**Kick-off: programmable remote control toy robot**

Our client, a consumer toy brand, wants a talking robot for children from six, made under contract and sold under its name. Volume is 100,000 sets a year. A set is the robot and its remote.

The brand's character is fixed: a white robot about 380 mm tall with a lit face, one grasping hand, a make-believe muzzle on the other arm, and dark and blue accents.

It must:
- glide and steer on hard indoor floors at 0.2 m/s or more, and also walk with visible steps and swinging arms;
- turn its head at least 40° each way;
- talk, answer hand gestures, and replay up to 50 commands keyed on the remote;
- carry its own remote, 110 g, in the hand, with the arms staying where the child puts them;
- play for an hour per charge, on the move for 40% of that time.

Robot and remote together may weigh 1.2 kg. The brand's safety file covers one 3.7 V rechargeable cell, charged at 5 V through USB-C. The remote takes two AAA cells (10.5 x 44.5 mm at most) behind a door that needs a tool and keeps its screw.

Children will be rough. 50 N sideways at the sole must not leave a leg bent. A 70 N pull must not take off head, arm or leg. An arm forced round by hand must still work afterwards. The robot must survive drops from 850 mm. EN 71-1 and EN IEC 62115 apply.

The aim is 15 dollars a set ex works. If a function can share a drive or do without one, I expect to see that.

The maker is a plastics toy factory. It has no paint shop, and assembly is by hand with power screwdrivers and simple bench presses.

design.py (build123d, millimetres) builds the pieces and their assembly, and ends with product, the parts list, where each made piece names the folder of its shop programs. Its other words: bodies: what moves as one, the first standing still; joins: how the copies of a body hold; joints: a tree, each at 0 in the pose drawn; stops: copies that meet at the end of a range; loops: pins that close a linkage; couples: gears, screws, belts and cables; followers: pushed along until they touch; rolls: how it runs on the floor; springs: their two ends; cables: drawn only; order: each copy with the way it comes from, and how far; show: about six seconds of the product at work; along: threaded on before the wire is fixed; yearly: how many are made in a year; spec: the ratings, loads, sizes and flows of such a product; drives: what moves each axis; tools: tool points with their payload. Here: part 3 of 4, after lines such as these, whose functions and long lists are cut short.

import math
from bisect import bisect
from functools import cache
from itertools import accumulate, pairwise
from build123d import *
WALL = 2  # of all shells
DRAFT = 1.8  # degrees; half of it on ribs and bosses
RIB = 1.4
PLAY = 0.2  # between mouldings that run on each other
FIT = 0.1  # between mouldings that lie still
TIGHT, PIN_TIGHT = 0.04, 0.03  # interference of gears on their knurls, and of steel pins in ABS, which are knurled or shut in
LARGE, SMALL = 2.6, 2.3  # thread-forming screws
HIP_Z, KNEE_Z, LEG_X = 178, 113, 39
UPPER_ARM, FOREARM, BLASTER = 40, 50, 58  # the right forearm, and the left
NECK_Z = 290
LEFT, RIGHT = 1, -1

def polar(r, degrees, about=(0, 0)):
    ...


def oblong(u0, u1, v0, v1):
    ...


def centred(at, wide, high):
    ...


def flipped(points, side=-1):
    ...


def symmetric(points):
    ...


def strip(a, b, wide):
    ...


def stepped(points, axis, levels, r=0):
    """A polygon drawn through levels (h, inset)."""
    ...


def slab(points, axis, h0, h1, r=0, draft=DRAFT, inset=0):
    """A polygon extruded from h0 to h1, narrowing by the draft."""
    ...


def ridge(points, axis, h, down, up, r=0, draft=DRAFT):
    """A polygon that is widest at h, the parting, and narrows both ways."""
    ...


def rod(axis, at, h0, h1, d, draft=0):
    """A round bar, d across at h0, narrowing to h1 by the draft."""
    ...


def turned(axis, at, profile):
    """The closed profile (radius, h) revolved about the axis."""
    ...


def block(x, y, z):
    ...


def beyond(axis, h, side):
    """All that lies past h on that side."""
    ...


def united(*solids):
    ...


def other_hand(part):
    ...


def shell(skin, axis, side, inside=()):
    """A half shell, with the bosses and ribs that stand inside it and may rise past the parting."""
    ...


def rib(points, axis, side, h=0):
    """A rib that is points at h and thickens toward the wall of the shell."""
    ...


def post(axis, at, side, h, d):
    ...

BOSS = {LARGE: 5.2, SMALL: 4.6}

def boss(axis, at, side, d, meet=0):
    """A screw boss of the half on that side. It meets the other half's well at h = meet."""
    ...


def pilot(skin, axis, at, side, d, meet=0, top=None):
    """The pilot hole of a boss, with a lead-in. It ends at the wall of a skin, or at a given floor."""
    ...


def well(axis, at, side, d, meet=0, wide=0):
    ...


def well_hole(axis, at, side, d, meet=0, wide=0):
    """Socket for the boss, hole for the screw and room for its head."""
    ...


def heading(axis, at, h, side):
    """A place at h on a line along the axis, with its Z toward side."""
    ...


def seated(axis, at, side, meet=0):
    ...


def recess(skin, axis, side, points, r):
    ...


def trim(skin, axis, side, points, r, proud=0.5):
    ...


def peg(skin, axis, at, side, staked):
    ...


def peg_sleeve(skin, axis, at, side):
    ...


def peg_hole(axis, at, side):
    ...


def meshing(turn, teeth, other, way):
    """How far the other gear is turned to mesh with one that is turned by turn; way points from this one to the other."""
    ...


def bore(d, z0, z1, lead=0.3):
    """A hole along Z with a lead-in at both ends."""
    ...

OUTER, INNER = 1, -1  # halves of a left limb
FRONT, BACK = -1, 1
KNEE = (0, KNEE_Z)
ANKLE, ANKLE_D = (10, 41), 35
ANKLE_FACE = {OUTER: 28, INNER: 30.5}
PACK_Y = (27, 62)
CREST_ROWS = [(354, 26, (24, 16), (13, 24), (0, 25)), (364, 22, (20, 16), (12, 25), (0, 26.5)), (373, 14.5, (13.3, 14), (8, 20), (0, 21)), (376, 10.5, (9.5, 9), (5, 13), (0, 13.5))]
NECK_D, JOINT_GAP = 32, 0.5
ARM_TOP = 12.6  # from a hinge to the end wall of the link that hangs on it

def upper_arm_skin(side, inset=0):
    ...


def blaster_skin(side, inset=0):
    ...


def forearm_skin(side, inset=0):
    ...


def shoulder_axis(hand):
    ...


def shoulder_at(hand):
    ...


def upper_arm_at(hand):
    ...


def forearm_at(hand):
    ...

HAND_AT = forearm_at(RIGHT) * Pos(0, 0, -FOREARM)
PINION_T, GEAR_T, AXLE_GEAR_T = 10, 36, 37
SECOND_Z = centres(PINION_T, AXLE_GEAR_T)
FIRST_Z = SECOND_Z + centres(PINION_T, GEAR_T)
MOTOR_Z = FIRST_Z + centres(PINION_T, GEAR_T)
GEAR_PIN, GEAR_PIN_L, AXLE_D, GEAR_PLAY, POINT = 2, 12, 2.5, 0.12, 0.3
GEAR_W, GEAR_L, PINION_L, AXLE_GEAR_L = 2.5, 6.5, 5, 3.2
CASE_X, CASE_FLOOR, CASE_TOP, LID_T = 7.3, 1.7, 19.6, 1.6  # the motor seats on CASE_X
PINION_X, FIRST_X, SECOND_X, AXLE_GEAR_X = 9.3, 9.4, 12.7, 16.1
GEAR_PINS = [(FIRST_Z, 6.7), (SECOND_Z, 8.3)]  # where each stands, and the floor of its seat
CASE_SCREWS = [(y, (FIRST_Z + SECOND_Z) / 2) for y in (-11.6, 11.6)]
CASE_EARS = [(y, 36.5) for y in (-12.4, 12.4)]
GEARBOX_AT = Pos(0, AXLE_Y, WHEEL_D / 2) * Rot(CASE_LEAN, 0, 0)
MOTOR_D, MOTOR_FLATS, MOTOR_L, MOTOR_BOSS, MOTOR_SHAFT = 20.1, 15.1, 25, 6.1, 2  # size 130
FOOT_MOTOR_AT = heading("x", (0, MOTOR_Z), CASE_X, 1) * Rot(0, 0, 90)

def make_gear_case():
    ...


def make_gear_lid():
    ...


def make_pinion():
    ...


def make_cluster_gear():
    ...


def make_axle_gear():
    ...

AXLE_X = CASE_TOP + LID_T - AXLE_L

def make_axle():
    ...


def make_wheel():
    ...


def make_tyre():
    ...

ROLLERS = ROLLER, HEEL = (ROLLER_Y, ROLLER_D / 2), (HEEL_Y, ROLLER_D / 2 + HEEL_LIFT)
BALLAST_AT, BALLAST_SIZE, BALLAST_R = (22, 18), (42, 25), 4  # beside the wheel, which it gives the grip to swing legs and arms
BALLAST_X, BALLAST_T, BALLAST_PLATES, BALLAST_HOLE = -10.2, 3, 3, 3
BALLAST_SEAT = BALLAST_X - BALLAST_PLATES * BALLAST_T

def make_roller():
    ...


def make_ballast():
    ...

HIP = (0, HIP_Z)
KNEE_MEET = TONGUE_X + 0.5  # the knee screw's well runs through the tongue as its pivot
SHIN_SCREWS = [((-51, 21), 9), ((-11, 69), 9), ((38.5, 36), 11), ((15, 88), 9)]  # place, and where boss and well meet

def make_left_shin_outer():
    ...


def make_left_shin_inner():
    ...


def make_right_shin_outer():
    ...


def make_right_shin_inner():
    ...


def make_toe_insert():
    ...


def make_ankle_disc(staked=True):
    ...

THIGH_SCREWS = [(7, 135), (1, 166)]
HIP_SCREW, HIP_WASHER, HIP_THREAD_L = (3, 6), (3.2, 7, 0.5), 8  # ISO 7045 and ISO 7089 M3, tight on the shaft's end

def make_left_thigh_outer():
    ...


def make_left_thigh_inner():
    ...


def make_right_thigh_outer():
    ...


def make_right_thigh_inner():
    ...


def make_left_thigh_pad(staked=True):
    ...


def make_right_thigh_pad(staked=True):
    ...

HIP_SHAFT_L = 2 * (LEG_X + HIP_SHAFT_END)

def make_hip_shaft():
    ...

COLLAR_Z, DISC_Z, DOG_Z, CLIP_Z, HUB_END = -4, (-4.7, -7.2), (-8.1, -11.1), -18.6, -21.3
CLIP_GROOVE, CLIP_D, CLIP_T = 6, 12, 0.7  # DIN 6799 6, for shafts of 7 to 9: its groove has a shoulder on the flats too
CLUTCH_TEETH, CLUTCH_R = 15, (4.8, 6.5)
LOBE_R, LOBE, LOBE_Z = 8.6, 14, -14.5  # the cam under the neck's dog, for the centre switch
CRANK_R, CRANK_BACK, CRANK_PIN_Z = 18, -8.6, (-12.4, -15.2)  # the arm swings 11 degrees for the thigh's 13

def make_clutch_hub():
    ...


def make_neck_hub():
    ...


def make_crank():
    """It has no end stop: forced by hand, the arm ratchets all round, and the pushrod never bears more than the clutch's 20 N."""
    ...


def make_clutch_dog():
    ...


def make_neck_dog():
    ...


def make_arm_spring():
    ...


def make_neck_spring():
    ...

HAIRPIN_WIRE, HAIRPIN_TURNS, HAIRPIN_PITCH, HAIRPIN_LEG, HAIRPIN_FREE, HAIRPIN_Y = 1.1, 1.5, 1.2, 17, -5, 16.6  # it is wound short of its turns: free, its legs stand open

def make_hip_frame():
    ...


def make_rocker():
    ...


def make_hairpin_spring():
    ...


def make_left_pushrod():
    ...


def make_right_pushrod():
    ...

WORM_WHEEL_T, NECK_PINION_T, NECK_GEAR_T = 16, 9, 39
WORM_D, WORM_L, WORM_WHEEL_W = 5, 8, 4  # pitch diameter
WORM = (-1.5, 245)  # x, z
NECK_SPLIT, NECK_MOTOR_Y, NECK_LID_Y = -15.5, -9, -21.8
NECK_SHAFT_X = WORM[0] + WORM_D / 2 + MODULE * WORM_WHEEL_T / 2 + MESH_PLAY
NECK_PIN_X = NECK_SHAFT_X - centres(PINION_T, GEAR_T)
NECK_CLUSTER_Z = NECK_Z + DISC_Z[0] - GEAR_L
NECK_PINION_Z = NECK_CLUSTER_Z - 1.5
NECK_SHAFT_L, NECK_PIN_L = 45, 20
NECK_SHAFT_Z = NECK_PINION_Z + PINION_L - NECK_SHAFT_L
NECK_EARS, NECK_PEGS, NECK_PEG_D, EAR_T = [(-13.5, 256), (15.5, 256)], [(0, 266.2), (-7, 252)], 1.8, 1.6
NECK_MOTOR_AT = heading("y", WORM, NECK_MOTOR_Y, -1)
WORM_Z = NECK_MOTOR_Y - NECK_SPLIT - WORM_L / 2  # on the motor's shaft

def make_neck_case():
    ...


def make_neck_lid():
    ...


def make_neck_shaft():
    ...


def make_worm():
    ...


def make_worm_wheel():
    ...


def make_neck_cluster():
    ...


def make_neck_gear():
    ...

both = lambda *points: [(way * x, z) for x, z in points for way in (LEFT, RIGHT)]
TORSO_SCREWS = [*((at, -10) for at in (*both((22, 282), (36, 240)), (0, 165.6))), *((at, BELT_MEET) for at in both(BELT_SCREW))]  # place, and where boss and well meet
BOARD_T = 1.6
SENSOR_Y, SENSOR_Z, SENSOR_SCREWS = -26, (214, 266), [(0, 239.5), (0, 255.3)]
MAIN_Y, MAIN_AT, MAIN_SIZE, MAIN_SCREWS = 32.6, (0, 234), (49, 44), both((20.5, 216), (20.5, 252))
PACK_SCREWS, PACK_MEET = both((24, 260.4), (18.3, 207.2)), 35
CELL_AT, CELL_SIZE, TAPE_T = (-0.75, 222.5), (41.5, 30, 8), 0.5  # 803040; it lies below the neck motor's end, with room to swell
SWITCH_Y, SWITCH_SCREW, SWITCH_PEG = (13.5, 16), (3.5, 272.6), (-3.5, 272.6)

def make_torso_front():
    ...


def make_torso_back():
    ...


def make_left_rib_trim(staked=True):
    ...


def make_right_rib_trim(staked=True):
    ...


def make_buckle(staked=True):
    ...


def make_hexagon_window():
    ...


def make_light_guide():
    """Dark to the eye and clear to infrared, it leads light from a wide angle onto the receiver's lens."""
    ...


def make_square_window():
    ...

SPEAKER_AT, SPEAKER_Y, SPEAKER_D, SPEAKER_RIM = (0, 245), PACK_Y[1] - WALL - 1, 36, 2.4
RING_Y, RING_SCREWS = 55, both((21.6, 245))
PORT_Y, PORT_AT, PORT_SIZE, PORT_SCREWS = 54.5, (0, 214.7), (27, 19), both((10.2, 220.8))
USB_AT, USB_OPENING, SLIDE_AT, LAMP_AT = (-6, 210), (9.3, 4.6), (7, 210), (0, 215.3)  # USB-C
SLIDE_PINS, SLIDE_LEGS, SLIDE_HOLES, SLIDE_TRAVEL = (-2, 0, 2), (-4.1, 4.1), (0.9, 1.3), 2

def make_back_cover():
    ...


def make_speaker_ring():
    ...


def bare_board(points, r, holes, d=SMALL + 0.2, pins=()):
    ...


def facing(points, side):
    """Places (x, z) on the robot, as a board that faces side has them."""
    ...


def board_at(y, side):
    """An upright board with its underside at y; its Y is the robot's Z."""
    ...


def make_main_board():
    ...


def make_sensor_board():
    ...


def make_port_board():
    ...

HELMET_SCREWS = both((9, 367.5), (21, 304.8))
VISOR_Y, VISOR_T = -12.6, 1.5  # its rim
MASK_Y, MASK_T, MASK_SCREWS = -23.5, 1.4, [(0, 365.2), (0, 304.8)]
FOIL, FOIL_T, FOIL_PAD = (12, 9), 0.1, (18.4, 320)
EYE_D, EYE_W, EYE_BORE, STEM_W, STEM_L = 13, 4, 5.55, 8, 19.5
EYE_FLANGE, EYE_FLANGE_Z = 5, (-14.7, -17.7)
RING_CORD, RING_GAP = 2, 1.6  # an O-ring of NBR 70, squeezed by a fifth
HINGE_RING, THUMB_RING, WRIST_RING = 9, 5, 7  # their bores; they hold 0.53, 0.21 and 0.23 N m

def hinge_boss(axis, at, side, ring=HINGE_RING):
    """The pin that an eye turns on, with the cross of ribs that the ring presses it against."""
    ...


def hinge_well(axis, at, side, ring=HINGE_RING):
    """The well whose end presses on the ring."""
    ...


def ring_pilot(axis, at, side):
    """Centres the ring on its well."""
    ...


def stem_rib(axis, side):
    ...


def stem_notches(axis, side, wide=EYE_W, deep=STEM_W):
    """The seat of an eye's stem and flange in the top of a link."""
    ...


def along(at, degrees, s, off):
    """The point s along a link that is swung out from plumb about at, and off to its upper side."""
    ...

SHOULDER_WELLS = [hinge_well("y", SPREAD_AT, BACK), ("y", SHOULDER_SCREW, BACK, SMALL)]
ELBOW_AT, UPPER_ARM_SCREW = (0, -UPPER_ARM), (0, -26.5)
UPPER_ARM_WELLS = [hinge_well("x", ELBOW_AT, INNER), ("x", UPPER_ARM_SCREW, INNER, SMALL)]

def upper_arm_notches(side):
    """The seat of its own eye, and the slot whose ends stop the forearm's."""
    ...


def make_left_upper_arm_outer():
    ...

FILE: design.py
@cache
def make_left_upper_arm_inner():
    with BuildPart() as arm:
        add(shell(upper_arm_skin, "x", INNER, [stem_rib("x", INNER), *(well(*w) for w in UPPER_ARM_WELLS)]))
        add(upper_arm_notches(INNER), mode=Mode.SUBTRACT)
        add(ring_pilot("x", ELBOW_AT, INNER))
        add([well_hole(*w) for w in UPPER_ARM_WELLS], mode=Mode.SUBTRACT)
    return arm.part


def make_right_upper_arm_outer():
    return other_hand(make_left_upper_arm_outer())


def make_right_upper_arm_inner():
    return other_hand(make_left_upper_arm_inner())


# ---------------------------------------------------------------- Left forearm with its muzzle; its origin is the elbow

BLASTER_SCREWS = {FRONT: (0, -25), BACK: (0, -45)}  # by the half that has the well
BLASTER_PAD, BLASTER_PEG = [(4.6, -22), (12.6, -22), (14.8, -40), (5.6, -40)], (10, -32)
BLASTER_TURN = 35  # about its own axis, outward
MUZZLE_L, MUZZLE_BORE, MUZZLE_NECK, MUZZLE_LEDGE = 22, 32.6, 12, 16
MUZZLE_FLANGE = oblong(-7.5, 7.5, 2.3, 4.5)


def slanted_seats(side):
    """The seats of the eye's stem and flange, which stand askew in this shell; each is open to the parting."""
    for wide, deep, z0, z1 in ((EYE_W, STEM_W, -STEM_L - 1, 1 - ARM_TOP), (2 * EYE_FLANGE, 2 * EYE_FLANGE, EYE_FLANGE_Z[1] - FIT, EYE_FLANGE_Z[0] + FIT / 2)):
        corners = sorted(polar(math.hypot(u, v), math.degrees(math.atan2(v, u)) - BLASTER_TURN) for u, v in centred((0, 0), wide + FIT, deep + FIT))
        seat = [corners[0], max(corners[1:3], key=lambda p: side * p[1]), corners[3]]
        yield slab([*seat, *((x + way * 0.1, -side * 6) for (x, _), way in ((seat[2], 1), (seat[0], -1)))], "z", z0, z1, draft=0) & beyond("y", 0, side)


def blaster_notches(side):
    flange = slab(MUZZLE_FLANGE, "y", 0, side * (7.5 + FIT / 2), inset=-FIT / 2)
    return [*slanted_seats(side), *(Pos(0, 0, -BLASTER) * s for s in (flange, rod("z", (0, 0), -1, 3, MUZZLE_NECK + FIT)))]


def blaster_half(side, inside=()):
    keys = [rib(centred((x, 3.6 - BLASTER), RIB, 5.6), "y", side) for x in (-5.4, 5.4)]
    half = shell(blaster_skin, "y", side, [stem_rib("y", side), *keys, well("y", BLASTER_SCREWS[side], side, SMALL), boss("y", BLASTER_SCREWS[-side], side, SMALL), *inside])
    return half.cut(*blaster_notches(side)).cut(well_hole("y", BLASTER_SCREWS[side], side, SMALL), pilot(blaster_skin, "y", BLASTER_SCREWS[-side], side, SMALL))


def make_blaster_front():
    with BuildPart() as blaster:
        add(blaster_half(FRONT, [peg_sleeve(blaster_skin, "y", at, FRONT) for at in both(BLASTER_PEG)]))
        add([recess(blaster_skin, "y", FRONT, flipped(BLASTER_PAD, way), 3) for way in (LEFT, RIGHT)], mode=Mode.SUBTRACT)
        add([peg_hole("y", at, FRONT) for at in both(BLASTER_PEG)], mode=Mode.SUBTRACT)
    return blaster.part


def make_blaster_back():
    with BuildPart() as blaster:
        add(blaster_half(BACK))
    return blaster.part


@cache
def make_left_blaster_pad(staked=True):
    with BuildPart() as pad:
        add([trim(blaster_skin, "y", FRONT, BLASTER_PAD, 3, 0.9), peg(blaster_skin, "y", BLASTER_PEG, FRONT, staked)])
    return pad.part


def make_right_blaster_pad(staked=True):
    return other_hand(make_left_blaster_pad(staked))


def muzzle_core():
    r = MUZZLE_BORE / 2
    inside = [(0, 2.5), (3.8, 2.5), (4, -2.2), (12.8, -2.4), (14.6, -4.2), (14.9, -MUZZLE_LEDGE), (r, -MUZZLE_LEDGE), (r, -MUZZLE_LEDGE - 2.5), (r + 0.4, -MUZZLE_L), (0, -MUZZLE_L)]
    return turned("z", (0, 0), inside)


def make_muzzle():
    outside = [(0, 3), (MUZZLE_NECK / 2, 3), (MUZZLE_NECK / 2, 0), (14, -0.4), (17, -3), (17.4, -8), (16.4, -8.6), (16.4, -9.6), (18.6, -11.4), (19.3, -20), (18.4, -MUZZLE_L), (0, -MUZZLE_L)]
    with BuildPart() as muzzle:  # its origin is the end of the forearm
        with BuildSketch(Plane.XZ):
            Polygon(*outside, align=None)
        revolve(axis=Axis.Z)
        add(ridge(MUZZLE_FLANGE, "y", 0, -7.5, 7.5))
        add(muzzle_core(), mode=Mode.SUBTRACT)
    return muzzle.part


def make_muzzle_disc():
    r = (MUZZLE_BORE - FIT) / 2
    with BuildPart() as disc:  # Z points out of the muzzle
        with BuildSketch(Plane.XZ):
            with BuildLine():
                Polyline((r - 3, 0), (r - 0.4, 0), (r, 0.4), (r, 2.4), (r - 0.6, 3), (r - 2.4, 3), (r - 3.4, 2))
                SagittaArc((r - 3.4, 2), (2, -0.6), 0.5)
                Polyline((2, -0.6), (0, -0.6), (0, -2.6), (2, -2.6))
                SagittaArc((2, -2.6), (r - 3, 0), -0.5)
            make_face()
        revolve(axis=Axis.Z)
    return disc.part


# ---------------------------------------------------------------- Right forearm; its origin is the elbow, and +X is its inner side

FOREARM_WELLS = [("x", (0, z), 1, SMALL) for z in (-25, -35.5)]
WRIST_D, WRIST_FLANGE, WRIST_LUG, WRIST_RING_Z = 10.3, 16, (7, 10.4), 6.8
WRIST_BORE = WRIST_D + 0.3


def forearm_notches(side):
    return [*stem_notches("x", side, STEM_W, EYE_W), rod("z", (0, 0), -FOREARM - 1, 10 - FOREARM, WRIST_BORE)]


def wrist_collar(side):
    return rib(centred((0, WRIST_RING_Z - FOREARM), 50, 3), "x", side)


def make_forearm_outer():
    with BuildPart() as forearm:
        add(shell(forearm_skin, "x", -1, [stem_rib("x", -1), wrist_collar(-1), *(boss("x", w[1], -1, SMALL) for w in FOREARM_WELLS)]))
        add(forearm_notches(-1), mode=Mode.SUBTRACT)
        add([pilot(forearm_skin, "x", w[1], -1, SMALL) for w in FOREARM_WELLS], mode=Mode.SUBTRACT)
    return forearm.part


def make_forearm_inner():
    stops = [rib(oblong(way * (WRIST_FLANGE / 2 + 0.4), way * 20, 1 - FOREARM, 3.9 - FOREARM), "x", 1, WRIST_LUG[0] / 2) for way in (-1, 1)]
    with BuildPart() as forearm:
        add(shell(forearm_skin, "x", 1, [stem_rib("x", 1), wrist_collar(1), *stops, *(well(*w) for w in FOREARM_WELLS)]))
        add(forearm_notches(1), mode=Mode.SUBTRACT)
        add([well_hole(*w) for w in FOREARM_WELLS], mode=Mode.SUBTRACT)
    return forearm.part


# ---------------------------------------------------------------- Hand; its origin is the wrist. In the grip's frame the fingers run along X, and Z crosses to the thumb

GRIP_AT, GRIP_ANGLE = (-1, -32), 30
GRIP = Pos(GRIP_AT[0], 0, GRIP_AT[1]) * Rot(0, GRIP_ANGLE, 0)
HAND_W = 28


def grip(x, z):
    return polar(z, 90 - GRIP_ANGLE, polar(x, -GRIP_ANGLE, GRIP_AT))


PALM = [(-13.5, -JOINT_GAP), (9.5, -JOINT_GAP), grip(-1, 28), grip(-1, 0), grip(-15.5, 0), (-17, -14)]
THUMB_AT, THUMB_T, THUMB_W, THUMB_WAY, THUMB_RANGE = grip(-8.6, 22.6), 4.2, 10, 102 - GRIP_ANGLE, (-18, 30)
THUMB_FACE, THUMB_PAD, THUMB_PAD_X = 20.8, (5, 1), 14.8  # the rubber pad presses on the remote
FINGERS = [(-16.5, 0), (-16.3, -2), (-12, -7), (2, -8), (14, -6), (19, -2), (19.2, 0)]
TAB, TAB_T, TAB_SCREW = oblong(-12.6, -4.4, -6, 11.2), 3, (-8.5, 7)  # of the fingers
PALM_WELLS = [hinge_well("y", THUMB_AT, BACK, THUMB_RING), ("y", grip(*TAB_SCREW), BACK, SMALL, TAB_T / 2)]


@cache
def palm_skin(side, inset=0):
    return stepped(PALM, "y", [(-side * inset / 3, inset), (side * (HAND_W / 2 - 3 - 0.4 * inset), inset + 0.3), (side * (HAND_W / 2 - inset), 2.6 + 0.4 * inset)], 3)


def palm_notches(side):
    """Slots for the thumb and the fingers' tab, and the hollow of the wrist."""
    opened, shut = (THUMB_WAY - a for a in THUMB_RANGE)
    w = THUMB_T / 2 + 0.05
    slot = [along(THUMB_AT, *p) for p in ((shut, 3.8, -w), (shut, 14, -w), (opened, 14, w), (opened, 3.8, w), ((opened + shut) / 2, 4.4, 0))]
    tab = GRIP * slab(oblong(TAB[0][0], TAB[1][0], -1, 3), "y", 0, side * (TAB_T / 2 + FIT / 2), draft=0, inset=-FIT / 2)
    return [slab(slot, "y", 0, side * (EYE_W / 2 + PLAY), draft=0), tab, turned("z", (0, 0), [(0, -3), (2, -3), (2, 7.9), (0, 7.9)])]


def wrist_half(side):
    r, root, flange, z = WRIST_D / 2, WRIST_BORE / 2 - RING_GAP, WRIST_FLANGE / 2, WRIST_RING_Z
    profile = [(0, -1.5), (r, -1.5), (r, 2.3), (flange, 2.45), (flange, 3.85), (r, 4), (r, z - 1.3), (root, z - 1.2), (root, z + 1.2), (r, z + 1.3), (r, 9), (r - 0.6, 9.5), (2, 9.6), (0, 9.6)]
    return united(turned("z", (0, 0), profile), block((-WRIST_LUG[1], -r), (-WRIST_LUG[0] / 2, WRIST_LUG[0] / 2), (2.45, 3.85))) & beyond("y", 0, side)


def make_palm_upper():
    tab = grip(*TAB_SCREW)
    with BuildPart() as palm:
        add(shell(palm_skin, "y", FRONT, [*hinge_boss("y", THUMB_AT, FRONT, THUMB_RING), boss("y", tab, FRONT, SMALL, TAB_T / 2)]))
        add(wrist_half(FRONT))
        add(palm_notches(FRONT), mode=Mode.SUBTRACT)
        add([pilot(palm_skin, "y", at, FRONT, d, meet) for _, at, _, d, meet, *_ in PALM_WELLS], mode=Mode.SUBTRACT)
    return palm.part


def make_palm_lower():
    with BuildPart() as palm:
        add(shell(palm_skin, "y", BACK, [well(*w) for w in PALM_WELLS]))
        add(wrist_half(BACK))
        add(palm_notches(BACK), mode=Mode.SUBTRACT)
        add([well_hole(*w) for w in PALM_WELLS], mode=Mode.SUBTRACT)
    return palm.part


def fingers_skin(inset=0):
    side = [(x, z + 2 * inset * (not z)) for x, z in FINGERS]
    return slab(side, "y", -HAND_W, HAND_W, draft=0, inset=inset) & slab(centred((0, 0), 60, HAND_W), "z", inset, -10, draft=3, inset=inset)


def tab_hole():
    return rod("y", TAB_SCREW, -TAB_T, 40, BOSS[SMALL] + 0.2)


def make_fingers():
    gaps = [block((-8, 30), (y - 0.55, y + 0.55), (-12, -1)) for y in (-HAND_W / 4, 0, HAND_W / 4)]
    joints = [block((x - 0.55, x + 0.55), (-20, 20), (-12, -4.5)) for x in (-8, 7)]
    with BuildPart() as fingers:  # in the grip's frame
        add(fingers_skin().cut(fingers_skin(2.2)))
        add(united(*gaps, *joints).cut(slab([(x, z + 2 * (not z)) for x, z in FINGERS], "y", -30, 30, draft=0, inset=0.8)), mode=Mode.SUBTRACT)
        (x0, z0), _, (x1, z1), _ = TAB
        add(slab(oblong(x0, x1, -TAB_T / 2, TAB_T / 2), "z", z0, z1, draft=DRAFT / 2, inset=-0.08))
        add(tab_hole(), mode=Mode.SUBTRACT)
    return fingers.part


def make_thumb():
    about = lambda p: (p[0] - THUMB_AT[0], p[1] - THUMB_AT[1])
    blade = [about(grip(*p)) for p in ((3.5, 23), (8.6, 24), (11.8, THUMB_FACE), (18.2, THUMB_FACE), (17.2, 22.8), (11, 28.2), (2.6, 27.3))]
    with BuildPart() as thumb:  # its origin is on its hinge
        add([rod("y", (0, 0), -EYE_W / 2, EYE_W / 2, 8.8), slab(strip((0, 0), along((0, 0), THUMB_WAY, 13, 0), THUMB_T), "y", -EYE_W / 2, EYE_W / 2, draft=0)])
        add(ridge(blade, "y", 0, -THUMB_W / 2, THUMB_W / 2, 0.8, DRAFT / 2))
        add(Rot(90, 0, 0) * bore(EYE_BORE, -EYE_W / 2, EYE_W / 2), mode=Mode.SUBTRACT)
    return thumb.part


# ---------------------------------------------------------------- Remote. Its keys face +Z, its seam is Z = 0

TOP, BOTTOM = 1, -1
REMOTE = symmetric([(29, 35), (32, 37), (55.5, 37), (66.5, 22), (61, 10), (73, -30), (59, -47), (41, -47), (31, -39)])
REMOTE_Z = {TOP: 8, BOTTOM: 12}
PANEL, PANEL_Z = symmetric([(46.5, 28.5, 3), (58.5, -17.8, 1), (51.5, -28.2, 1)]), (6, 7.2)
REMOTE_SCREWS, REMOTE_MEET = both((55.5, 26), (60.5, -32.5)), -1
REMOTE_BOARD_Z, MAT_T, KEY_Z = 2, 0.6, 9.2
MAT_Z = REMOTE_BOARD_Z + BOARD_T
SKIRT_OUT, SKIRT_H, SKIRT_T, KEY_TRAVEL = 0.9, 2.4, 0.5, 0.9  # each key stands on a sloping skirt of 30 Shore A, which buckles at 2 N
PILL_D, PILL_T, AIR_WAY = 4, 0.5, (1.2, 0.1)  # carbon pills, moulded on under the keys
PANEL_FEET, PANEL_FOOT = both((13, 9.8), (20.4, -8.4), (13.4, -16.2), (44, -8.4)), 1.5  # between the skirts and beside the air ways
REMOTE_POSTS = [*both((44, 14), (49, -18), (17, -23)), (0, 18)]
CLUSTER_X, CLUSTER_Y, KEY_SIZE = 32, 12.5, (14, 6.2)
AAA_D, AAA_L, AAA_Y, AAA_Z = 10.3, 44.3, 5.6, -5  # IEC R03
TRAY, TRAY_Z = centred((0, 0), 55, 23), 0.5
DOOR, DOOR_T, DOOR_SCREW = [(-37, -14.5), (27.3, -14.5), (27.3, 14.5), (-37, 14.5)], 1.6, (-32.5, 0)
DOOR_SLIDE, CAPTIVE_D, CAPTIVE_L, CAPTIVE_THREAD, CAPTIVE_NECK = 2.4, 2.5, 8, 3, 1.8  # the screw's thread has passed the door's tapped hole, and its neck stays in it
NUT_AF, NUT_T, NUT_Z = 5, 2, 4.3 - REMOTE_Z[BOTTOM]  # ISO 4032 M2.5
AAA_PIP, CELL_FLOAT = 1.2, 0.35  # ribs stop each cell this far from its place, before a contact yields
CONTACT_X, CONTACT_W, CONTACT_T, CONTACT_PINS, CONTACT_HOLE = 23.6, 6, 0.2, (1, 1.8), 1.2
CONTACT_FOOT, CONTACT_LEGS, CONTACT_BENDS, CONTACT_R = 1, (5.7, 2), (14, -50), 1.5
CONTACT_FREE = 5  # degrees that it is bent further than it sits, so that it presses on the shortest cell too
LAMP_Z, LAMP_HOLE, LAMP_PADS = 0, 3.4, (0, 27.8)  # a 3 mm emitter lies under the board, with its dome in the hole
LAMP_D, LAMP_L, LAMP_BEND, LAMP_PITCH, LAMP_LEAD, LAMP_DRILL = 3, 5.3, 1.27, 2.54, 0.5, 0.9  # T-1

def keys():
    """The outlines of all 27 keys."""
    at = lambda points, x, y: [(x + u, y + v) for u, v in points]
    up = symmetric([(6.5, 6.4), (12.5, 11.4), (12, 13.4)])
    aside = [(7.4, -4.2), (13.6, -9.2), (16, -7.2), (16, 7.2), (13.6, 9.2), (7.4, 4.2)]
    cluster = [centred((0, 0), 10.5, 8.8), up, [(u, -v) for u, v in up], aside, flipped(aside)]
    pointed = lambda wide, high, nose: symmetric([(wide / 2 - nose, -high / 2), (wide / 2, -high / 8), (wide / 2 - nose, high / 2)])
    plain = both((32, -5.8), (8.8, -5.8), (40.3, -14), (24.2, -14), (40.3, -22.2), (24.2, -22.2), (8.1, -22.2))
    middle = [at(pointed(23.5, 7.6, 3), 0, 17.6), symmetric([(0, 2.2), (9.7, 6.4), (9.7, 10.4), (8.4, 11.8)]), at([(u, -v) for u, v in pointed(19, 6.2, 3)], 0, -14)]
    return [*(at(key, way * CLUSTER_X, CLUSTER_Y) for way in (-1, 1) for key in cluster), *middle, *(centred(p, *KEY_SIZE) for p in plain)]


def key_middles():
    return sorted(tuple(round((min(c) + max(c)) / 2, 1) for c in zip(*key)) for key in keys())


@cache
def remote_skin(side, inset=0):
    high = REMOTE_Z[side]
    return stepped(REMOTE, "z", [(-side * inset / 3, inset), (side * (high - 3 - 0.4 * inset), inset + 0.25), (side * (high - inset), 3 + 0.4 * inset)], 4)


def lamp_notch():
    return rod("y", (0, LAMP_Z), 30, 40, LAMP_HOLE)


def make_remote_front():
    face = REMOTE_Z[TOP]
    fence = slab(PANEL, "z", REMOTE_BOARD_Z, face, draft=-DRAFT / 2, inset=-2.9).cut(slab(PANEL, "z", REMOTE_BOARD_Z, face, draft=DRAFT / 2, inset=-1.7))  # round panel, mat and board
    corner = [(44, -47), (44.6, -42), (57, -42), (62.6, -35.4), (67, -38)]
    with BuildPart() as front:
        add(shell(remote_skin, "z", TOP, [fence, *(boss("z", at, TOP, SMALL, REMOTE_MEET) for at in REMOTE_SCREWS)]))
        add(stepped(centred((0, -29.6), 100, 1.8), "z", [(face, 0), (face + 0.5, 0.4)], 0.8))
        add([slab(PANEL, "z", face - WALL - 1, face + 1, draft=0, inset=-FIT), lamp_notch()], mode=Mode.SUBTRACT)
        add([pilot(remote_skin, "z", at, TOP, SMALL, REMOTE_MEET) for at in REMOTE_SCREWS], mode=Mode.SUBTRACT)
        add([rod("z", at, face - 0.5, face + 1, 1.5, -20) for at in both((51.5, 26), (53.4, 28.4), (52.2, 30.6))], mode=Mode.SUBTRACT)
        add(rod("z", (-55, 9), face - 0.5, face + 1, 2.2, -20), mode=Mode.SUBTRACT)
        for way in (-1, 1):  # the lines round the lower corners
            lines = united(*(slab(flipped(strip(a, b, 1), way), "z", face - 2.5, face + 1, draft=0) for a, b in pairwise(corner)))
            add(lines.cut(remote_skin(TOP, 0.45)), mode=Mode.SUBTRACT)
    return front.part


def panel_room(wall=0):
    return stepped(PANEL, "z", [(MAT_Z, -FIT - wall), (PANEL_Z[0] - 0.9, -FIT - wall), (PANEL_Z[0], 1 - wall)])


def key_holes():
    return [stepped(key, "z", [(MAT_Z, -SKIRT_OUT), (PANEL_Z[0] - 0.9, -SKIRT_OUT), (PANEL_Z[0], -0.4), (PANEL_Z[1], -0.25)], 0.8) for key in keys()]


def make_remote_panel():
    with BuildPart() as panel:  # its rim clamps the mat, and its field stands on feet, clear of the skirts
        add([slab(PANEL, "z", *PANEL_Z, draft=0), slab(PANEL, "z", MAT_Z + MAT_T - FIT, PANEL_Z[0], draft=0, inset=-1.4)])
        add(panel_room(), mode=Mode.SUBTRACT)
        add(key_holes(), mode=Mode.SUBTRACT)
        add([rod("z", at, PANEL_Z[0], MAT_Z + MAT_T, PANEL_FOOT, DRAFT) for at in PANEL_FEET])
    return panel.part


def mat_hollows():
    """The room under each skirt, the air ways between them, and a window for the emitter's leads."""
    inside = lambda z: SKIRT_T * math.hypot(SKIRT_OUT, SKIRT_H) / SKIRT_H - SKIRT_OUT * (1 - (z - MAT_T) / SKIRT_H)
    levels = [(MAT_Z + z, inside(z)) for z in (-FIT, MAT_T + SKIRT_H - FIT)]
    ways = [slab(centred((0, y), 130, AIR_WAY[0]), "z", MAT_Z - 1, MAT_Z + AIR_WAY[1], draft=0) for y in sorted({y for _, y in key_middles()})]
    return [*(stepped(key, "z", levels, 0.9) for key in keys()), *ways, slab(centred((LAMP_PADS[0], LAMP_PADS[1] + 0.5), 6, 4), "z", MAT_Z - 1, MAT_Z + MAT_T, draft=0)]


def make_key_mat():
    z = MAT_Z + MAT_T
    with BuildPart() as mat:
        add(slab(PANEL, "z", MAT_Z, z, draft=0, inset=-1.2))
        add([stepped(key, "z", [(z, -SKIRT_OUT), (z + SKIRT_H, 0), (KEY_Z - 0.5, 0.1), (KEY_Z, 0.5)], 0.8) for key in keys()])
        add(mat_hollows(), mode=Mode.SUBTRACT)
        add([rod("z", at, MAT_Z + KEY_TRAVEL + PILL_T, z + SKIRT_H, PILL_D) for at in key_middles()])  # they carry the pills
    return mat.part


def tray_room():
    return slab(TRAY, "z", -REMOTE_Z[BOTTOM] - 1, TRAY_Z, 1, DRAFT / 2)


def tray_openings():
    """For the contacts, and for the door's tongue."""
    contacts = [slab(centred((x, y), 4, CONTACT_W + 1), "z", TRAY_Z - 1, REMOTE_BOARD_Z, draft=0) for x in (-CONTACT_X, CONTACT_X) for y in (-AAA_Y, AAA_Y)]
    return [*contacts, slab(oblong(TRAY[1][0] - 0.6, TRAY[1][0] + 3, -2.3, 2.3), "z", WALL - REMOTE_Z[BOTTOM], REMOTE_BOARD_Z, draft=-DRAFT / 2)]


def cell_stops():
    """Ribs on both sides of each contact. Those at a plus end meet the cell's shoulder, so a reversed cell makes no contact."""
    for end, way in ((end, way) for end in (-1, 1) for way in (-1, 1)):
        x = AAA_L / 2 + CELL_FLOAT - AAA_PIP * (end == way)
        for y, far in (((0.7, 2), TRAY[1][0] - 0.8), ((2 * AAA_Y - 2, 12), TRAY[1][0] + 0.5)):
            yield slab(oblong(end * x, end * far, *(way * v for v in y)), "z", TRAY_Z + 0.5, AAA_Z - 2.5, draft=DRAFT / 2, inset=-0.09)


def screw_pocket(wall=0):
    """Where the door screw's thread hangs while the door slides."""
    (x, y), r = DOOR_SCREW, CAPTIVE_D / 2 + 0.3 + wall
    return slab(oblong(x - DOOR_SLIDE - r, x + r, y - r, y + r), "z", -REMOTE_Z[BOTTOM] - 1, CAPTIVE_THREAD + 0.3 + wall - REMOTE_Z[BOTTOM], r - 0.2, DRAFT / 2)


def make_remote_back():
    back = -REMOTE_Z[BOTTOM]
    inside = [slab(TRAY, "z", back, REMOTE_BOARD_Z, 1, DRAFT / 2, -1.5), post("z", DOOR_SCREW, BOTTOM, -NUT_Z - NUT_T - 0.4, NUT_AF + 3), screw_pocket(1.2), *(well("z", at, BOTTOM, SMALL, REMOTE_MEET) for at in REMOTE_SCREWS)]
    with BuildPart() as shell_back:
        add(shell(remote_skin, "z", BOTTOM, [*inside, *(post("z", at, BOTTOM, -REMOTE_BOARD_Z, 3) for at in REMOTE_POSTS)]))
        add([tray_room(), *tray_openings(), lamp_notch()], mode=Mode.SUBTRACT)
        add([slab(centred((x, 0), 8, 1.2), "z", TRAY_Z + 0.5, AAA_Z + 2.5, draft=DRAFT / 2) for x in (-12, 12)])  # between the cells
        add([well_hole("z", at, BOTTOM, SMALL, REMOTE_MEET) for at in REMOTE_SCREWS], mode=Mode.SUBTRACT)
        add(list(cell_stops()))
        nut = [polar((NUT_AF - TIGHT) / math.sqrt(3), a, DOOR_SCREW) for a in range(30, 390, 60)]
        add([screw_pocket(), rod("z", DOOR_SCREW, back, 0, CAPTIVE_D + PLAY), stepped(nut, "z", [(NUT_Z, 0), (NUT_Z + NUT_T, 0), (NUT_Z + NUT_T + 0.4, -0.3)])], mode=Mode.SUBTRACT)
    return shell_back.part


def make_remote_door(hole=CAPTIVE_D):
    z, end = -REMOTE_Z[BOTTOM], DOOR[1][0]
    with BuildPart() as door:
        add(stepped(DOOR, "z", [(z, 0), (z - DOOR_T + 0.6, 0.05), (z - DOOR_T, 0.7)], 3))
        add([block((end - 1.4, end), (-2, 2), (z, z + WALL + 1.3)), block((end - 1.4, end + 2.2), (-2, 2), (z + WALL + FIT, z + WALL + 1.3))])  # tongue
        add([slab(centred((x, 0), RIB, 22.4), "z", z, AAA_Z - AAA_D / 2 - FIT) for x in (-14, 14)])  # on the cells
        add(rod("z", DOOR_SCREW, z, z - DOOR_T, hole), mode=Mode.SUBTRACT)  # M2.5
    return door.part


def make_cell_contact():
    (pin, pin_y), w = CONTACT_PINS, CONTACT_W / 2
    with BuildPart() as contact:  # its pins stand up Z from the board's underside; it bows toward +X
        with BuildLine(Plane.XZ) as middle:
            leaf = Line((0, BOARD_T), (0, -CONTACT_FOOT))
            for bend, leg in zip(CONTACT_BENDS, CONTACT_LEGS):
                arc = JernArc(leaf @ 1, leaf % 1, CONTACT_R + CONTACT_T / 2, bend)
                leaf = Line(arc @ 1, arc @ 1 + (arc % 1) * leg)
        with BuildSketch(Plane.XY.offset(BOARD_T)):
            Rectangle(CONTACT_T, CONTACT_W)
        sweep(path=middle.wire())
        add([block((-1, 1), span, (0, 3)) for span in ((-w, -pin_y - pin / 2), (pin / 2 - pin_y, pin_y - pin / 2), (pin_y + pin / 2, w))], mode=Mode.SUBTRACT)
    return contact.part


REMOTE_BOARD = [(x + math.copysign(1.2, x), y + math.copysign(1.2, y)) for x, y, _ in PANEL]
CONTACT_PLACES = [(x, y) for x in (-CONTACT_X, CONTACT_X) for y in (-AAA_Y, AAA_Y)]


def make_remote_board():
    return bare_board(REMOTE_BOARD, 4, [(x, y + way * CONTACT_PINS[1]) for x, y in CONTACT_PLACES for way in (-1, 1)], CONTACT_HOLE,
                      [((LAMP_PADS[0] + way * LAMP_PITCH / 2, LAMP_PADS[1]), LAMP_DRILL) for way in (-1, 1)])


# ---------------------------------------------------------------- Bought parts

SCREW_HEADS = {LARGE: (4.9, 2.16), SMALL: (4.4, 1.91)}
WASHER = (2.7, 6, 0.5)  # ISO 7089 M2.5
MOTOR_CAP, MOTOR_TABS, MOTOR_TAB_X, MOTOR_SHAFT_L, MOTOR_BOSS_H = 5, 3, 6.6, 9, 1.6
SPEAKER_H, SPEAKER_GASKET, SPEAKER_TRAY, SPEAKER_FLOOR, SPEAKER_CUP = 5.5, 0.7, 3, 29, 16
SPEAKER_TAGS = (1.6, -(SPEAKER_FLOOR + SPEAKER_CUP) / 4, -SPEAKER_TRAY - 1.3)
SLIDE_BODY, SLIDE_LEVER = (8.6, 4.4, 4.5), (2, 1.5, 4)
CELL_BOARD_L = 4.5
UP, DOWN = (Align.CENTER, Align.CENTER, Align.MIN), (Align.CENTER, Align.CENTER, Align.MAX)


def revolved(profile):
    with BuildPart() as part:
        with BuildSketch(Plane.XZ):
            Polygon(*profile, align=None)
        revolve(axis=Axis.Z)
    return part.part


def make_screw(d, long):
    head, high = SCREW_HEADS[d]
    with BuildPart() as screw:
        add(revolved([(0, -long), (0.25, -long), (d / 2, 0.8 * d - long), (d / 2, 0), (head / 2, 0), (head / 2, 0.58 * high), (head / 3, high), (0, high)]))
        with Locations(Pos(0, 0, high), Pos(0, 0, high) * Rot(0, 0, 90)):  # cross recess
            Box(d, 0.55, 0.6 * high, align=DOWN, mode=Mode.SUBTRACT)
    return screw.part


def machine_screw(d, long, head, high, neck=0, neck_l=0):
    shank = [(d / 2, -neck_l), (neck / 2, 0.35 - neck_l), (neck / 2, 0)] if neck else [(d / 2, 0)]
    with BuildPart() as screw:
        add(revolved([(0, -long), (0.38 * d, -long), (d / 2, 0.12 * d - long), *shank, (head / 2, 0), (head / 2, 0.45 * high), (0.29 * head, high), (0, high)]))
        with Locations(Pos(0, 0, high), Pos(0, 0, high) * Rot(0, 0, 90)):  # cross recess
            Box(d, 0.55, 0.6 * high, align=DOWN, mode=Mode.SUBTRACT)
    return screw.part


def make_hip_screw():
    return machine_screw(*HIP_SCREW, 5.6, 2.4)


def make_door_screw():
    return machine_screw(CAPTIVE_D, CAPTIVE_L, 5, 2.1, CAPTIVE_NECK, CAPTIVE_L - CAPTIVE_THREAD)


def make_nut():
    with BuildPart() as nut:
        with BuildSketch():
            RegularPolygon(NUT_AF / 2, 6, major_radius=False, rotation=30)
            Circle(CAPTIVE_D / 2, mode=Mode.SUBTRACT)
        extrude(amount=NUT_T)
    return nut.part


def make_washer(hole, d, thick):
    return revolved(oblong(hole / 2, d / 2, 0, thick))


def make_carbon_pill():
    return revolved(oblong(0, PILL_D / 2, 0, PILL_T))


def make_dowel(d, long):
    r, c = d / 2, d / 10
    return revolved([(0, 0), (r - c, 0), (r, c), (r, long - c), (r - c, long), (0, long)])


def make_o_ring(inside):
    with BuildPart() as ring:
        Torus((inside + RING_CORD) / 2, RING_CORD / 2)
    return ring.part


def make_thumb_pad():
    d, high = THUMB_PAD
    return revolved([(0, 0), (d / 2, 0), (0.42 * d, -high), (0, -high)])


def make_clip():
    with BuildPart() as clip:  # open toward +Y
        with BuildSketch():
            Circle(CLIP_D / 2)
            Circle(CLIP_GROOVE / 2, mode=Mode.SUBTRACT)
            Polygon((2.6, 0), (2.6, 1.9), (2.9, 7), (-2.9, 7), (-2.6, 1.9), (-2.6, 0), align=None, mode=Mode.SUBTRACT)
        extrude(amount=CLIP_T)
    return clip.part


def make_motor():
    with BuildPart() as motor:
        for less, top, long in ((0, 0, MOTOR_L - MOTOR_CAP), (1, MOTOR_CAP - MOTOR_L, MOTOR_CAP)):  # can, end cap
            with BuildSketch(Plane.XY.offset(top)):
                Circle((MOTOR_D - less) / 2)
                Rectangle(MOTOR_D + 1, MOTOR_FLATS - less, mode=Mode.INTERSECT)
            extrude(amount=-long)
        fillet(motor.faces().sort_by(Axis.Z)[-1].edges(), 0.9)
        Cylinder(MOTOR_BOSS / 2, MOTOR_BOSS_H, align=UP)
        Cylinder(MOTOR_SHAFT / 2 + 0.02, 2 * MOTOR_BOSS_H + 2, mode=Mode.SUBTRACT)
        with Locations((0, 0, -MOTOR_L)):
            Cylinder(MOTOR_BOSS / 2, MOTOR_TABS / 2, align=DOWN)
            with GridLocations(2 * MOTOR_TAB_X, 0, 2, 1):
                Box(0.4, 2, MOTOR_TABS, align=DOWN)
    return motor.part


def make_motor_shaft():
    r = MOTOR_SHAFT / 2
    return revolved([(0, -2.5), (r, -2.5), (r, MOTOR_SHAFT_L - 0.2), (r - 0.2, MOTOR_SHAFT_L), (0, MOTOR_SHAFT_L)])


def make_cell():
    long, wide, thick = CELL_SIZE
    with BuildPart() as cell:
        with Locations((-CELL_BOARD_L / 2, 0)):
            Box(long - CELL_BOARD_L, wide, thick, align=UP)
        fillet(cell.edges().filter_by(Axis.X), 0.3 * thick)
        fillet(cell.faces().sort_by(Axis.X)[0].edges(), 0.12 * thick)
    return cell.part


def make_cell_protection():
    long, wide, thick = CELL_SIZE
    with BuildPart() as board:
        with Locations(((long - CELL_BOARD_L) / 2, 0, thick / 2)):
            Box(CELL_BOARD_L, wide - 1.5, 3.6)
        fillet(board.faces().sort_by(Axis.X)[-1].edges(), 0.5)
    return board.part


def make_foam_tape():
    with BuildPart() as tape:
        Box(28, 20, TAPE_T, align=UP)
    return tape.part


def make_speaker_basket():
    r, a, b, g, floor = SPEAKER_D / 2, SPEAKER_D / 2 - SPEAKER_RIM - 0.8, SPEAKER_FLOOR / 2, -SPEAKER_GASKET, -SPEAKER_TRAY
    with BuildPart() as basket:
        add(revolved([(0, floor), (b, floor), (a, g), (r, g), (r, g - 0.5), (a + 0.5, g - 0.5), (b + 0.4, floor - 0.5), (SPEAKER_CUP / 2, floor - 0.5), (SPEAKER_CUP / 2, -SPEAKER_H), (0, -SPEAKER_H)]))
        with PolarLocations((SPEAKER_CUP + SPEAKER_FLOOR) / 4, 6):
            Cylinder(1.5, 20, mode=Mode.SUBTRACT)
    return basket.part


def make_speaker_cone():
    a, g, low = SPEAKER_D / 2 - SPEAKER_RIM, -SPEAKER_GASKET, 0.6 - SPEAKER_TRAY
    line = [(a - 0.02, g), (a - 0.8, g), (a - 2, g + 0.25), (a - 3.3, g), (5.8, low), (2.9, low + 1.1), (0.8, low + 1.4), (0, low + 1.4)]
    return revolved([*line, *((r, z + 0.25) for r, z in line[::-1])])


def make_speaker_gasket():
    return revolved(oblong(SPEAKER_D / 2 - SPEAKER_RIM, SPEAKER_D / 2, -SPEAKER_GASKET, 0))


def make_speaker_terminals():
    x, y, z = SPEAKER_TAGS
    with BuildPart() as terminals:
        with Locations((0, y, -SPEAKER_TRAY - 0.5)):
            Box(6, 5.9, 0.6, align=DOWN)
        with Locations((-x, y, z), (x, y, z)):
            Cylinder(1.3, 0.2, align=UP)
    return terminals.part


def make_slide_switch():
    long, wide, high = SLIDE_BODY
    with BuildPart() as body:
        Box(long - 0.4, wide - 0.4, high, align=UP)
        with Locations((0, 0, 0.8)):  # steel frame
            Box(long, wide, high - 0.8, align=UP)
        with Locations((0, 0, high)):
            Box(SLIDE_LEVER[0] + SLIDE_TRAVEL + 0.2, SLIDE_LEVER[1] + 0.2, 2, mode=Mode.SUBTRACT)
        for row, z, size in ((SLIDE_PINS, -1.2, (0.6, 0.4)), (SLIDE_LEGS, -1, (0.3, 1.1))):
            with Locations(*((x, 0, z) for x in row)):
                Box(*size, 4)
    return body.part


def make_slide_lever():
    with BuildPart() as lever:  # switched off
        with Locations((-SLIDE_TRAVEL / 2, 0, SLIDE_BODY[2] - 0.95)):
            Box(*SLIDE_LEVER[:2], SLIDE_LEVER[2] + 0.95, align=UP)
    return lever.part


def make_leaf_switch():
    (y0, y1), z = SWITCH_Y, SWITCH_SCREW[1]
    leaf = [(-5.6, y0), (-0.6, LOBE_R), (0.6, LOBE_R), (2.6, LOBE_R + 2), (2.4, LOBE_R + 2.2), (0.5, LOBE_R + 0.3), (-0.5, LOBE_R + 0.3), (-5.2, y0)]
    with BuildPart() as switch:  # in the robot's frame, closed: the lobe of the neck's dog has pushed its V in by 1.2
        add([block((-6.8, 6.8), (y0, y1), (z - 2.4, z + 5.6)), slab(leaf, "z", z + 3, z + 5.2, draft=0)])
        add([rod("y", SWITCH_SCREW, y0, y1, SMALL + 0.2), rod("y", SWITCH_PEG, y0, y1, 1.8)], mode=Mode.SUBTRACT)
    return switch.part


def make_emitter():
    r, base, w = LAMP_D / 2, LAMP_BEND, LAMP_LEAD / 2
    with BuildPart() as emitter:  # it shines along +Y; its leads are bent up into the board
        add([rod("y", (0, 0), base, base + LAMP_L - r, LAMP_D), rod("y", (0, 0), base, base + 1, LAMP_D + 0.8)])
        with Locations((0, base + LAMP_L - r, 0)):
            Sphere(r, rotation=(90, 0, 0))
        for x in (-LAMP_PITCH / 2, LAMP_PITCH / 2):
            add([block((x - w, x + w), (-w, base), (-w, w)), block((x - w, x + w), (-w, w), (-w, MAT_Z + 0.4 - LAMP_Z))])
    return emitter.part


def make_aaa_cell():
    r = AAA_D / 2
    return revolved([(0, 0), (r - 0.4, 0), (r, 0.5), (r, AAA_L - 1.7), (r - 0.4, AAA_L - AAA_PIP), (1.85, AAA_L - AAA_PIP), (1.85, AAA_L), (0, AAA_L)])


# ---------------------------------------------------------------- Places

HANDS = {LEFT: "left", RIGHT: "right"}
REMOTE_AT = HAND_AT * GRIP * Pos(74.2, -14, REMOTE_Z[TOP]) * Rot(180, 0, 0) * Rot(0, 0, -5)
THUMB_PLACE = HAND_AT * Pos(THUMB_AT[0], 0, THUMB_AT[1])
BLASTER_AT = forearm_at(LEFT) * Rot(0, 0, BLASTER_TURN)
MUZZLE_AT = BLASTER_AT * Pos(0, 0, -BLASTER)
NECK_AT = Pos(0, 0, NECK_Z)
SPEAKER_PLACE = heading("y", SPEAKER_AT, SPEAKER_Y, BACK)
CELL_PLACE = heading("y", CELL_AT, PACK_Y[0] - WALL - TAPE_T, FRONT)
SLIDE_PLACE = board_at(PORT_Y, BACK) * Pos(*facing([SLIDE_AT], BACK)[0])
FOIL_PLACE = Pos(0, 0, CREST_ROWS[-1][0] - WALL) * Rot(DRAFT, 0, 0) * Pos(0, -FOIL[1] / 2 - 1, -FOIL_T)


def leg(hand):
    return Pos(hand * LEG_X, 0, 0)


def across(hand, at, x):
    """A place in a leg, x from its parting, with Z pointing outward."""
    return leg(hand) * heading("x", at, hand * x, hand)


def gearbox(hand):
    return leg(hand) * GEARBOX_AT * Rot(0, 0, 0 if hand == LEFT else 180)


def on_shaft(hand, z, x, turn=0):
    return gearbox(hand) * heading("x", (0, z), x, 1) * Rot(0, 0, turn)


def hub_at(hand):
    return shoulder_at(hand) * Rot(0, hand * 90, 0)


def crank_at(hand):
    return shoulder_axis(hand) * Rot(0, hand * 90, 0)


def upright(x, z, turn=0):
    return Pos(x, NECK_SPLIT, z) * Rot(0, 0, turn)


SECOND_TURN = meshing(0, AXLE_GEAR_T, PINION_T, 90)
FIRST_TURN = meshing(SECOND_TURN, GEAR_T, PINION_T, 90)
MOTOR_TURN = meshing(FIRST_TURN, GEAR_T, PINION_T, 90)
NECK_GEAR_TURN = 180 / CLUTCH_TEETH
NECK_CLUSTER_TURN = meshing(NECK_GEAR_TURN, NECK_GEAR_T, NECK_PINION_T, math.degrees(math.atan2(NECK_SPLIT, NECK_PIN_X)))
NECK_PINION_TURN = meshing(NECK_CLUSTER_TURN, GEAR_T, PINION_T, 0)
HAIRPIN_AT = Pos(0, HAIRPIN_Y, HIP_Z) * Rot(-90, 0, 0)
HUBS = [hub_at(LEFT), hub_at(RIGHT), NECK_AT]
MOTORS = [*(gearbox(hand) * FOOT_MOTOR_AT for hand in HANDS), NECK_MOTOR_AT]
EYES = [place * Rot(0, 0, turn) * Rot(90, 0, 0) for hand in HANDS for place, turn in ((upper_arm_at(hand), 0), (forearm_at(hand), 90))]
RING_H = EYE_W / 2 + RING_GAP / 2
HINGE_RINGS = [place for hand in HANDS for place in (upper_arm_at(hand) * heading("y", (0, 0), RING_H, 1), forearm_at(hand) * heading("x", (0, 0), -hand * RING_H, 1))]
WASHERS = [crank_at(hand) * heading("z", (0, -CRANK_R), CRANK_PIN_Z[1], -1) for hand in HANDS]


def handed(place, hand, wells):
    """The seats of screws whose wells are given for a left-hand piece."""
    mirror_x = lambda axis, at, side, d, meet=0, wide=0: (axis, at, hand * side, hand * meet) if axis == "x" else (axis, (hand * at[0], at[1]), side, meet)
    return [place * seated(*mirror_x(*w)) for w in wells]


def by_hand(what, places):
    return {f"{name} {what}": places(hand) for hand, name in HANDS.items()}


SCREWS = {  # by size, and by what they hold
    (LARGE, 8): {
        **by_hand("shin", lambda hand: handed(leg(hand), hand, [("x", at, INNER, LARGE, meet) for at, meet in SHIN_SCREWS])),
        **by_hand("gear case", lambda hand: [gearbox(hand) * heading("x", at, CASE_X, -1) for at in CASE_EARS]),
        **by_hand("thigh", lambda hand: handed(leg(hand), hand, [("x", KNEE, INNER, LARGE, KNEE_MEET)])),
        **by_hand("shoulder", lambda hand: handed(shoulder_at(hand), hand, SHOULDER_WELLS[:1])),
        **by_hand("upper arm", lambda hand: handed(upper_arm_at(hand), hand, UPPER_ARM_WELLS[:1])),
        "palm": handed(HAND_AT, 1, PALM_WELLS[:1]),
        "torso": [seated("y", at, BACK, meet) for at, meet in TORSO_SCREWS],
        "cover": [seated("y", at, BACK, PACK_MEET) for at in PACK_SCREWS],
    },
    (LARGE, 16): {
        **by_hand("ballast", lambda hand: [across(hand, BALLAST_AT, BALLAST_X)]),
        "neck drive": [heading("y", at, NECK_MOTOR_Y, BACK) for at in NECK_EARS],
    },
    (SMALL, 8): {
        **by_hand("gear lid", lambda hand: [gearbox(hand) * heading("x", at, CASE_TOP + LID_T, 1) for at in CASE_SCREWS]),
        **by_hand("thigh", lambda hand: handed(leg(hand), hand, [("x", at, INNER, SMALL) for at in THIGH_SCREWS])),
        **by_hand("shoulder", lambda hand: handed(shoulder_at(hand), hand, SHOULDER_WELLS[1:])),
        **by_hand("upper arm", lambda hand: handed(upper_arm_at(hand), hand, UPPER_ARM_WELLS[1:])),
        **{f"blaster {name}": [BLASTER_AT * seated("y", BLASTER_SCREWS[side], side)] for side, name in ((FRONT, "front"), (BACK, "back"))},
        "forearm": handed(forearm_at(RIGHT), 1, FOREARM_WELLS),
        "palm": handed(HAND_AT, 1, PALM_WELLS[1:]),
        "switch": [heading("y", SWITCH_SCREW, SWITCH_Y[0], FRONT)],
        "helmet": [seated("y", at, BACK) for at in HELMET_SCREWS],
        "remote": [REMOTE_AT * seated("z", at, BOTTOM, REMOTE_MEET) for at in REMOTE_SCREWS],
    },
    (SMALL, 7): {
        **{what: [place * Pos(0, 0, WASHER[2])] for what, place in zip(("left crank", "right crank"), WASHERS)},
        "sensor board": [heading("y", at, SENSOR_Y + BOARD_T, BACK) for at in SENSOR_SCREWS],
        "main board": [heading("y", at, MAIN_Y + BOARD_T, BACK) for at in MAIN_SCREWS],
        "port board": [heading("y", at, PORT_Y - BOARD_T, FRONT) for at in PORT_SCREWS],
        "speaker": [heading("y", at, RING_Y - EAR_T, FRONT) for at in RING_SCREWS],
        "mask": [heading("y", at, VISOR_Y + EAR_T, BACK) for at in MASK_SCREWS],
    },
}


def placed(part, places):
    return [place * part for place in places]


def screwed(size):
    return placed(make_screw(*size), [place for places in SCREWS[size].values() for place in places])


def on_both(part, place):
    return placed(part, map(place, HANDS))


if __name__ == "__main__":
    assembly = Compound(children=[
        Pos() * make_torso_front(),  # Torso front-1
        Pos() * make_torso_back(),  # Torso back-1
        Pos() * make_left_rib_trim(),  # Left rib trim-1
        Pos() * make_right_rib_trim(),  # Right rib trim-1
        Pos() * make_buckle(),  # Buckle-1
        Pos() * make_hexagon_window(),  # Hexagon window-1
        Pos() * make_square_window(),  # Square window-1
        Pos() * make_light_guide(),  # Light guide-1
        Pos() * make_back_cover(),  # Back cover-1
        board_at(MAIN_Y, BACK) * make_main_board(),  # Main board-1
        board_at(SENSOR_Y + BOARD_T, FRONT) * make_sensor_board(),  # Sensor board-1
        board_at(PORT_Y - BOARD_T, BACK) * make_port_board(),  # Port board-1
        SLIDE_PLACE * make_slide_switch(),  # Slide switch-1
        SLIDE_PLACE * Pos(SLIDE_TRAVEL, 0, 0) * make_slide_lever(),  # Slide lever-1
        CELL_PLACE * make_cell(),  # Cell-1
        CELL_PLACE * make_cell_protection(),  # Cell protection-1
        CELL_PLACE * Pos(-CELL_BOARD_L / 2, 0, -TAPE_T) * make_foam_tape(),  # Foam tape-1
        SPEAKER_PLACE * make_speaker_basket(),  # Speaker basket-1
        SPEAKER_PLACE * make_speaker_cone(),  # Speaker cone-1
        SPEAKER_PLACE * make_speaker_gasket(),  # Speaker gasket-1
        SPEAKER_PLACE * make_speaker_terminals(),  # Speaker terminals-1
        heading("y", SPEAKER_AT, RING_Y, BACK) * make_speaker_ring(),  # Speaker ring-1
        Pos() * make_leaf_switch(),  # Centre switch-1
        Pos(0, 0, HIP_Z) * make_hip_frame(),  # Hip frame-1
        Pos(0, 0, HIP_Z) * make_rocker(),  # Rocker-1
        HAIRPIN_AT * make_hairpin_spring(),  # Hairpin spring-1
        heading("x", HIP, -HIP_SHAFT_L / 2, 1) * make_hip_shaft(),  # Hip shaft-1
        Pos() * make_left_pushrod(),  # Left pushrod-1
        Pos() * make_right_pushrod(),  # Right pushrod-1
        # Drives
        *placed(make_motor(), MOTORS),  # Motor
        *placed(make_motor_shaft(), MOTORS),  # Motor shaft
        *on_both(make_gear_case(), gearbox),  # Gear case
        *on_both(make_gear_lid(), gearbox),  # Gear lid
        *placed(make_pinion(), [*(on_shaft(hand, MOTOR_Z, PINION_X, MOTOR_TURN) for hand in HANDS), upright(NECK_SHAFT_X, NECK_PINION_Z, NECK_PINION_TURN)]),  # Pinion
        *placed(make_cluster_gear(), [on_shaft(hand, *at) for at in ((FIRST_Z, FIRST_X, FIRST_TURN), (SECOND_Z, SECOND_X, SECOND_TURN)) for hand in HANDS]),  # Cluster gear
        upright(NECK_PIN_X, NECK_CLUSTER_Z, NECK_CLUSTER_TURN) * make_neck_cluster(),  # Neck cluster-1
        *placed(make_dowel(GEAR_PIN, GEAR_PIN_L), [on_shaft(hand, z, x) for z, x in GEAR_PINS for hand in HANDS]),  # Gear pin
        *on_both(make_axle_gear(), lambda hand: on_shaft(hand, 0, AXLE_GEAR_X)),  # Axle gear
        *on_both(make_axle(), lambda hand: on_shaft(hand, 0, AXLE_X)),  # Axle
        *on_both(make_wheel(), lambda hand: on_shaft(hand, 0, 0)),  # Wheel
        *on_both(make_tyre(), lambda hand: on_shaft(hand, 0, 0)),  # Tyre
        Pos() * make_neck_case(),  # Neck case-1
        Pos() * make_neck_lid(),  # Neck lid-1
        NECK_MOTOR_AT * Pos(0, 0, WORM_Z) * make_worm(),  # Worm-1
        upright(NECK_SHAFT_X, WORM[1] - WORM_WHEEL_W / 2) * make_worm_wheel(),  # Worm wheel-1
        upright(NECK_SHAFT_X, NECK_SHAFT_Z) * make_neck_shaft(),  # Neck shaft-1
        upright(NECK_PIN_X, NECK_CLUSTER_Z + GEAR_L - NECK_PIN_L) * make_dowel(GEAR_PIN, NECK_PIN_L),  # Neck pin-1
        NECK_AT * Rot(0, 0, NECK_GEAR_TURN) * make_neck_gear(),  # Neck gear-1
        *placed(make_clutch_hub(), HUBS[:2]),  # Clutch hub
        NECK_AT * make_neck_hub(),  # Neck hub-1
        *placed(make_clutch_dog(), HUBS[:2]),  # Clutch dog
        NECK_AT * make_neck_dog(),  # Neck dog-1
        *placed(Pos(0, 0, CLIP_Z - CLIP_T) * Rot(0, 0, -90) * make_clip(), HUBS),  # Clip
        *placed(Pos(0, 0, CLIP_Z) * make_arm_spring(), HUBS[:2]),  # Arm spring
        NECK_AT * Pos(0, 0, CLIP_Z) * make_neck_spring(),  # Neck spring-1
        *on_both(make_crank(), crank_at),  # Crank
        # Legs
        leg(LEFT) * make_left_shin_outer(),  # Left shin outer-1
        leg(LEFT) * make_left_shin_inner(),  # Left shin inner-1
        leg(RIGHT) * make_right_shin_outer(),  # Right shin outer-1
        leg(RIGHT) * make_right_shin_inner(),  # Right shin inner-1
        leg(LEFT) * make_left_thigh_outer(),  # Left thigh outer-1
        leg(LEFT) * make_left_thigh_inner(),  # Left thigh inner-1
        leg(LEFT) * make_left_thigh_pad(),  # Left thigh pad-1
        leg(RIGHT) * make_right_thigh_outer(),  # Right thigh outer-1

        leg(RIGHT) * make_right_thigh_inner(),  # Right thigh inner-1
        leg(RIGHT) * make_right_thigh_pad(),  # Right thigh pad-1
        *on_both(make_toe_insert(), leg),  # Toe insert
        *on_both(make_ankle_disc(), lambda hand: across(hand, ANKLE, ANKLE_FACE[OUTER])),  # Ankle disc
        *placed(make_ballast(), [across(hand, BALLAST_AT, BALLAST_SEAT + k * BALLAST_T) for k in range(BALLAST_PLATES) for hand in HANDS]),  # Ballast
        *placed(make_roller(), [across(hand, at, 0) for at in ROLLERS for hand in HANDS]),  # Roller
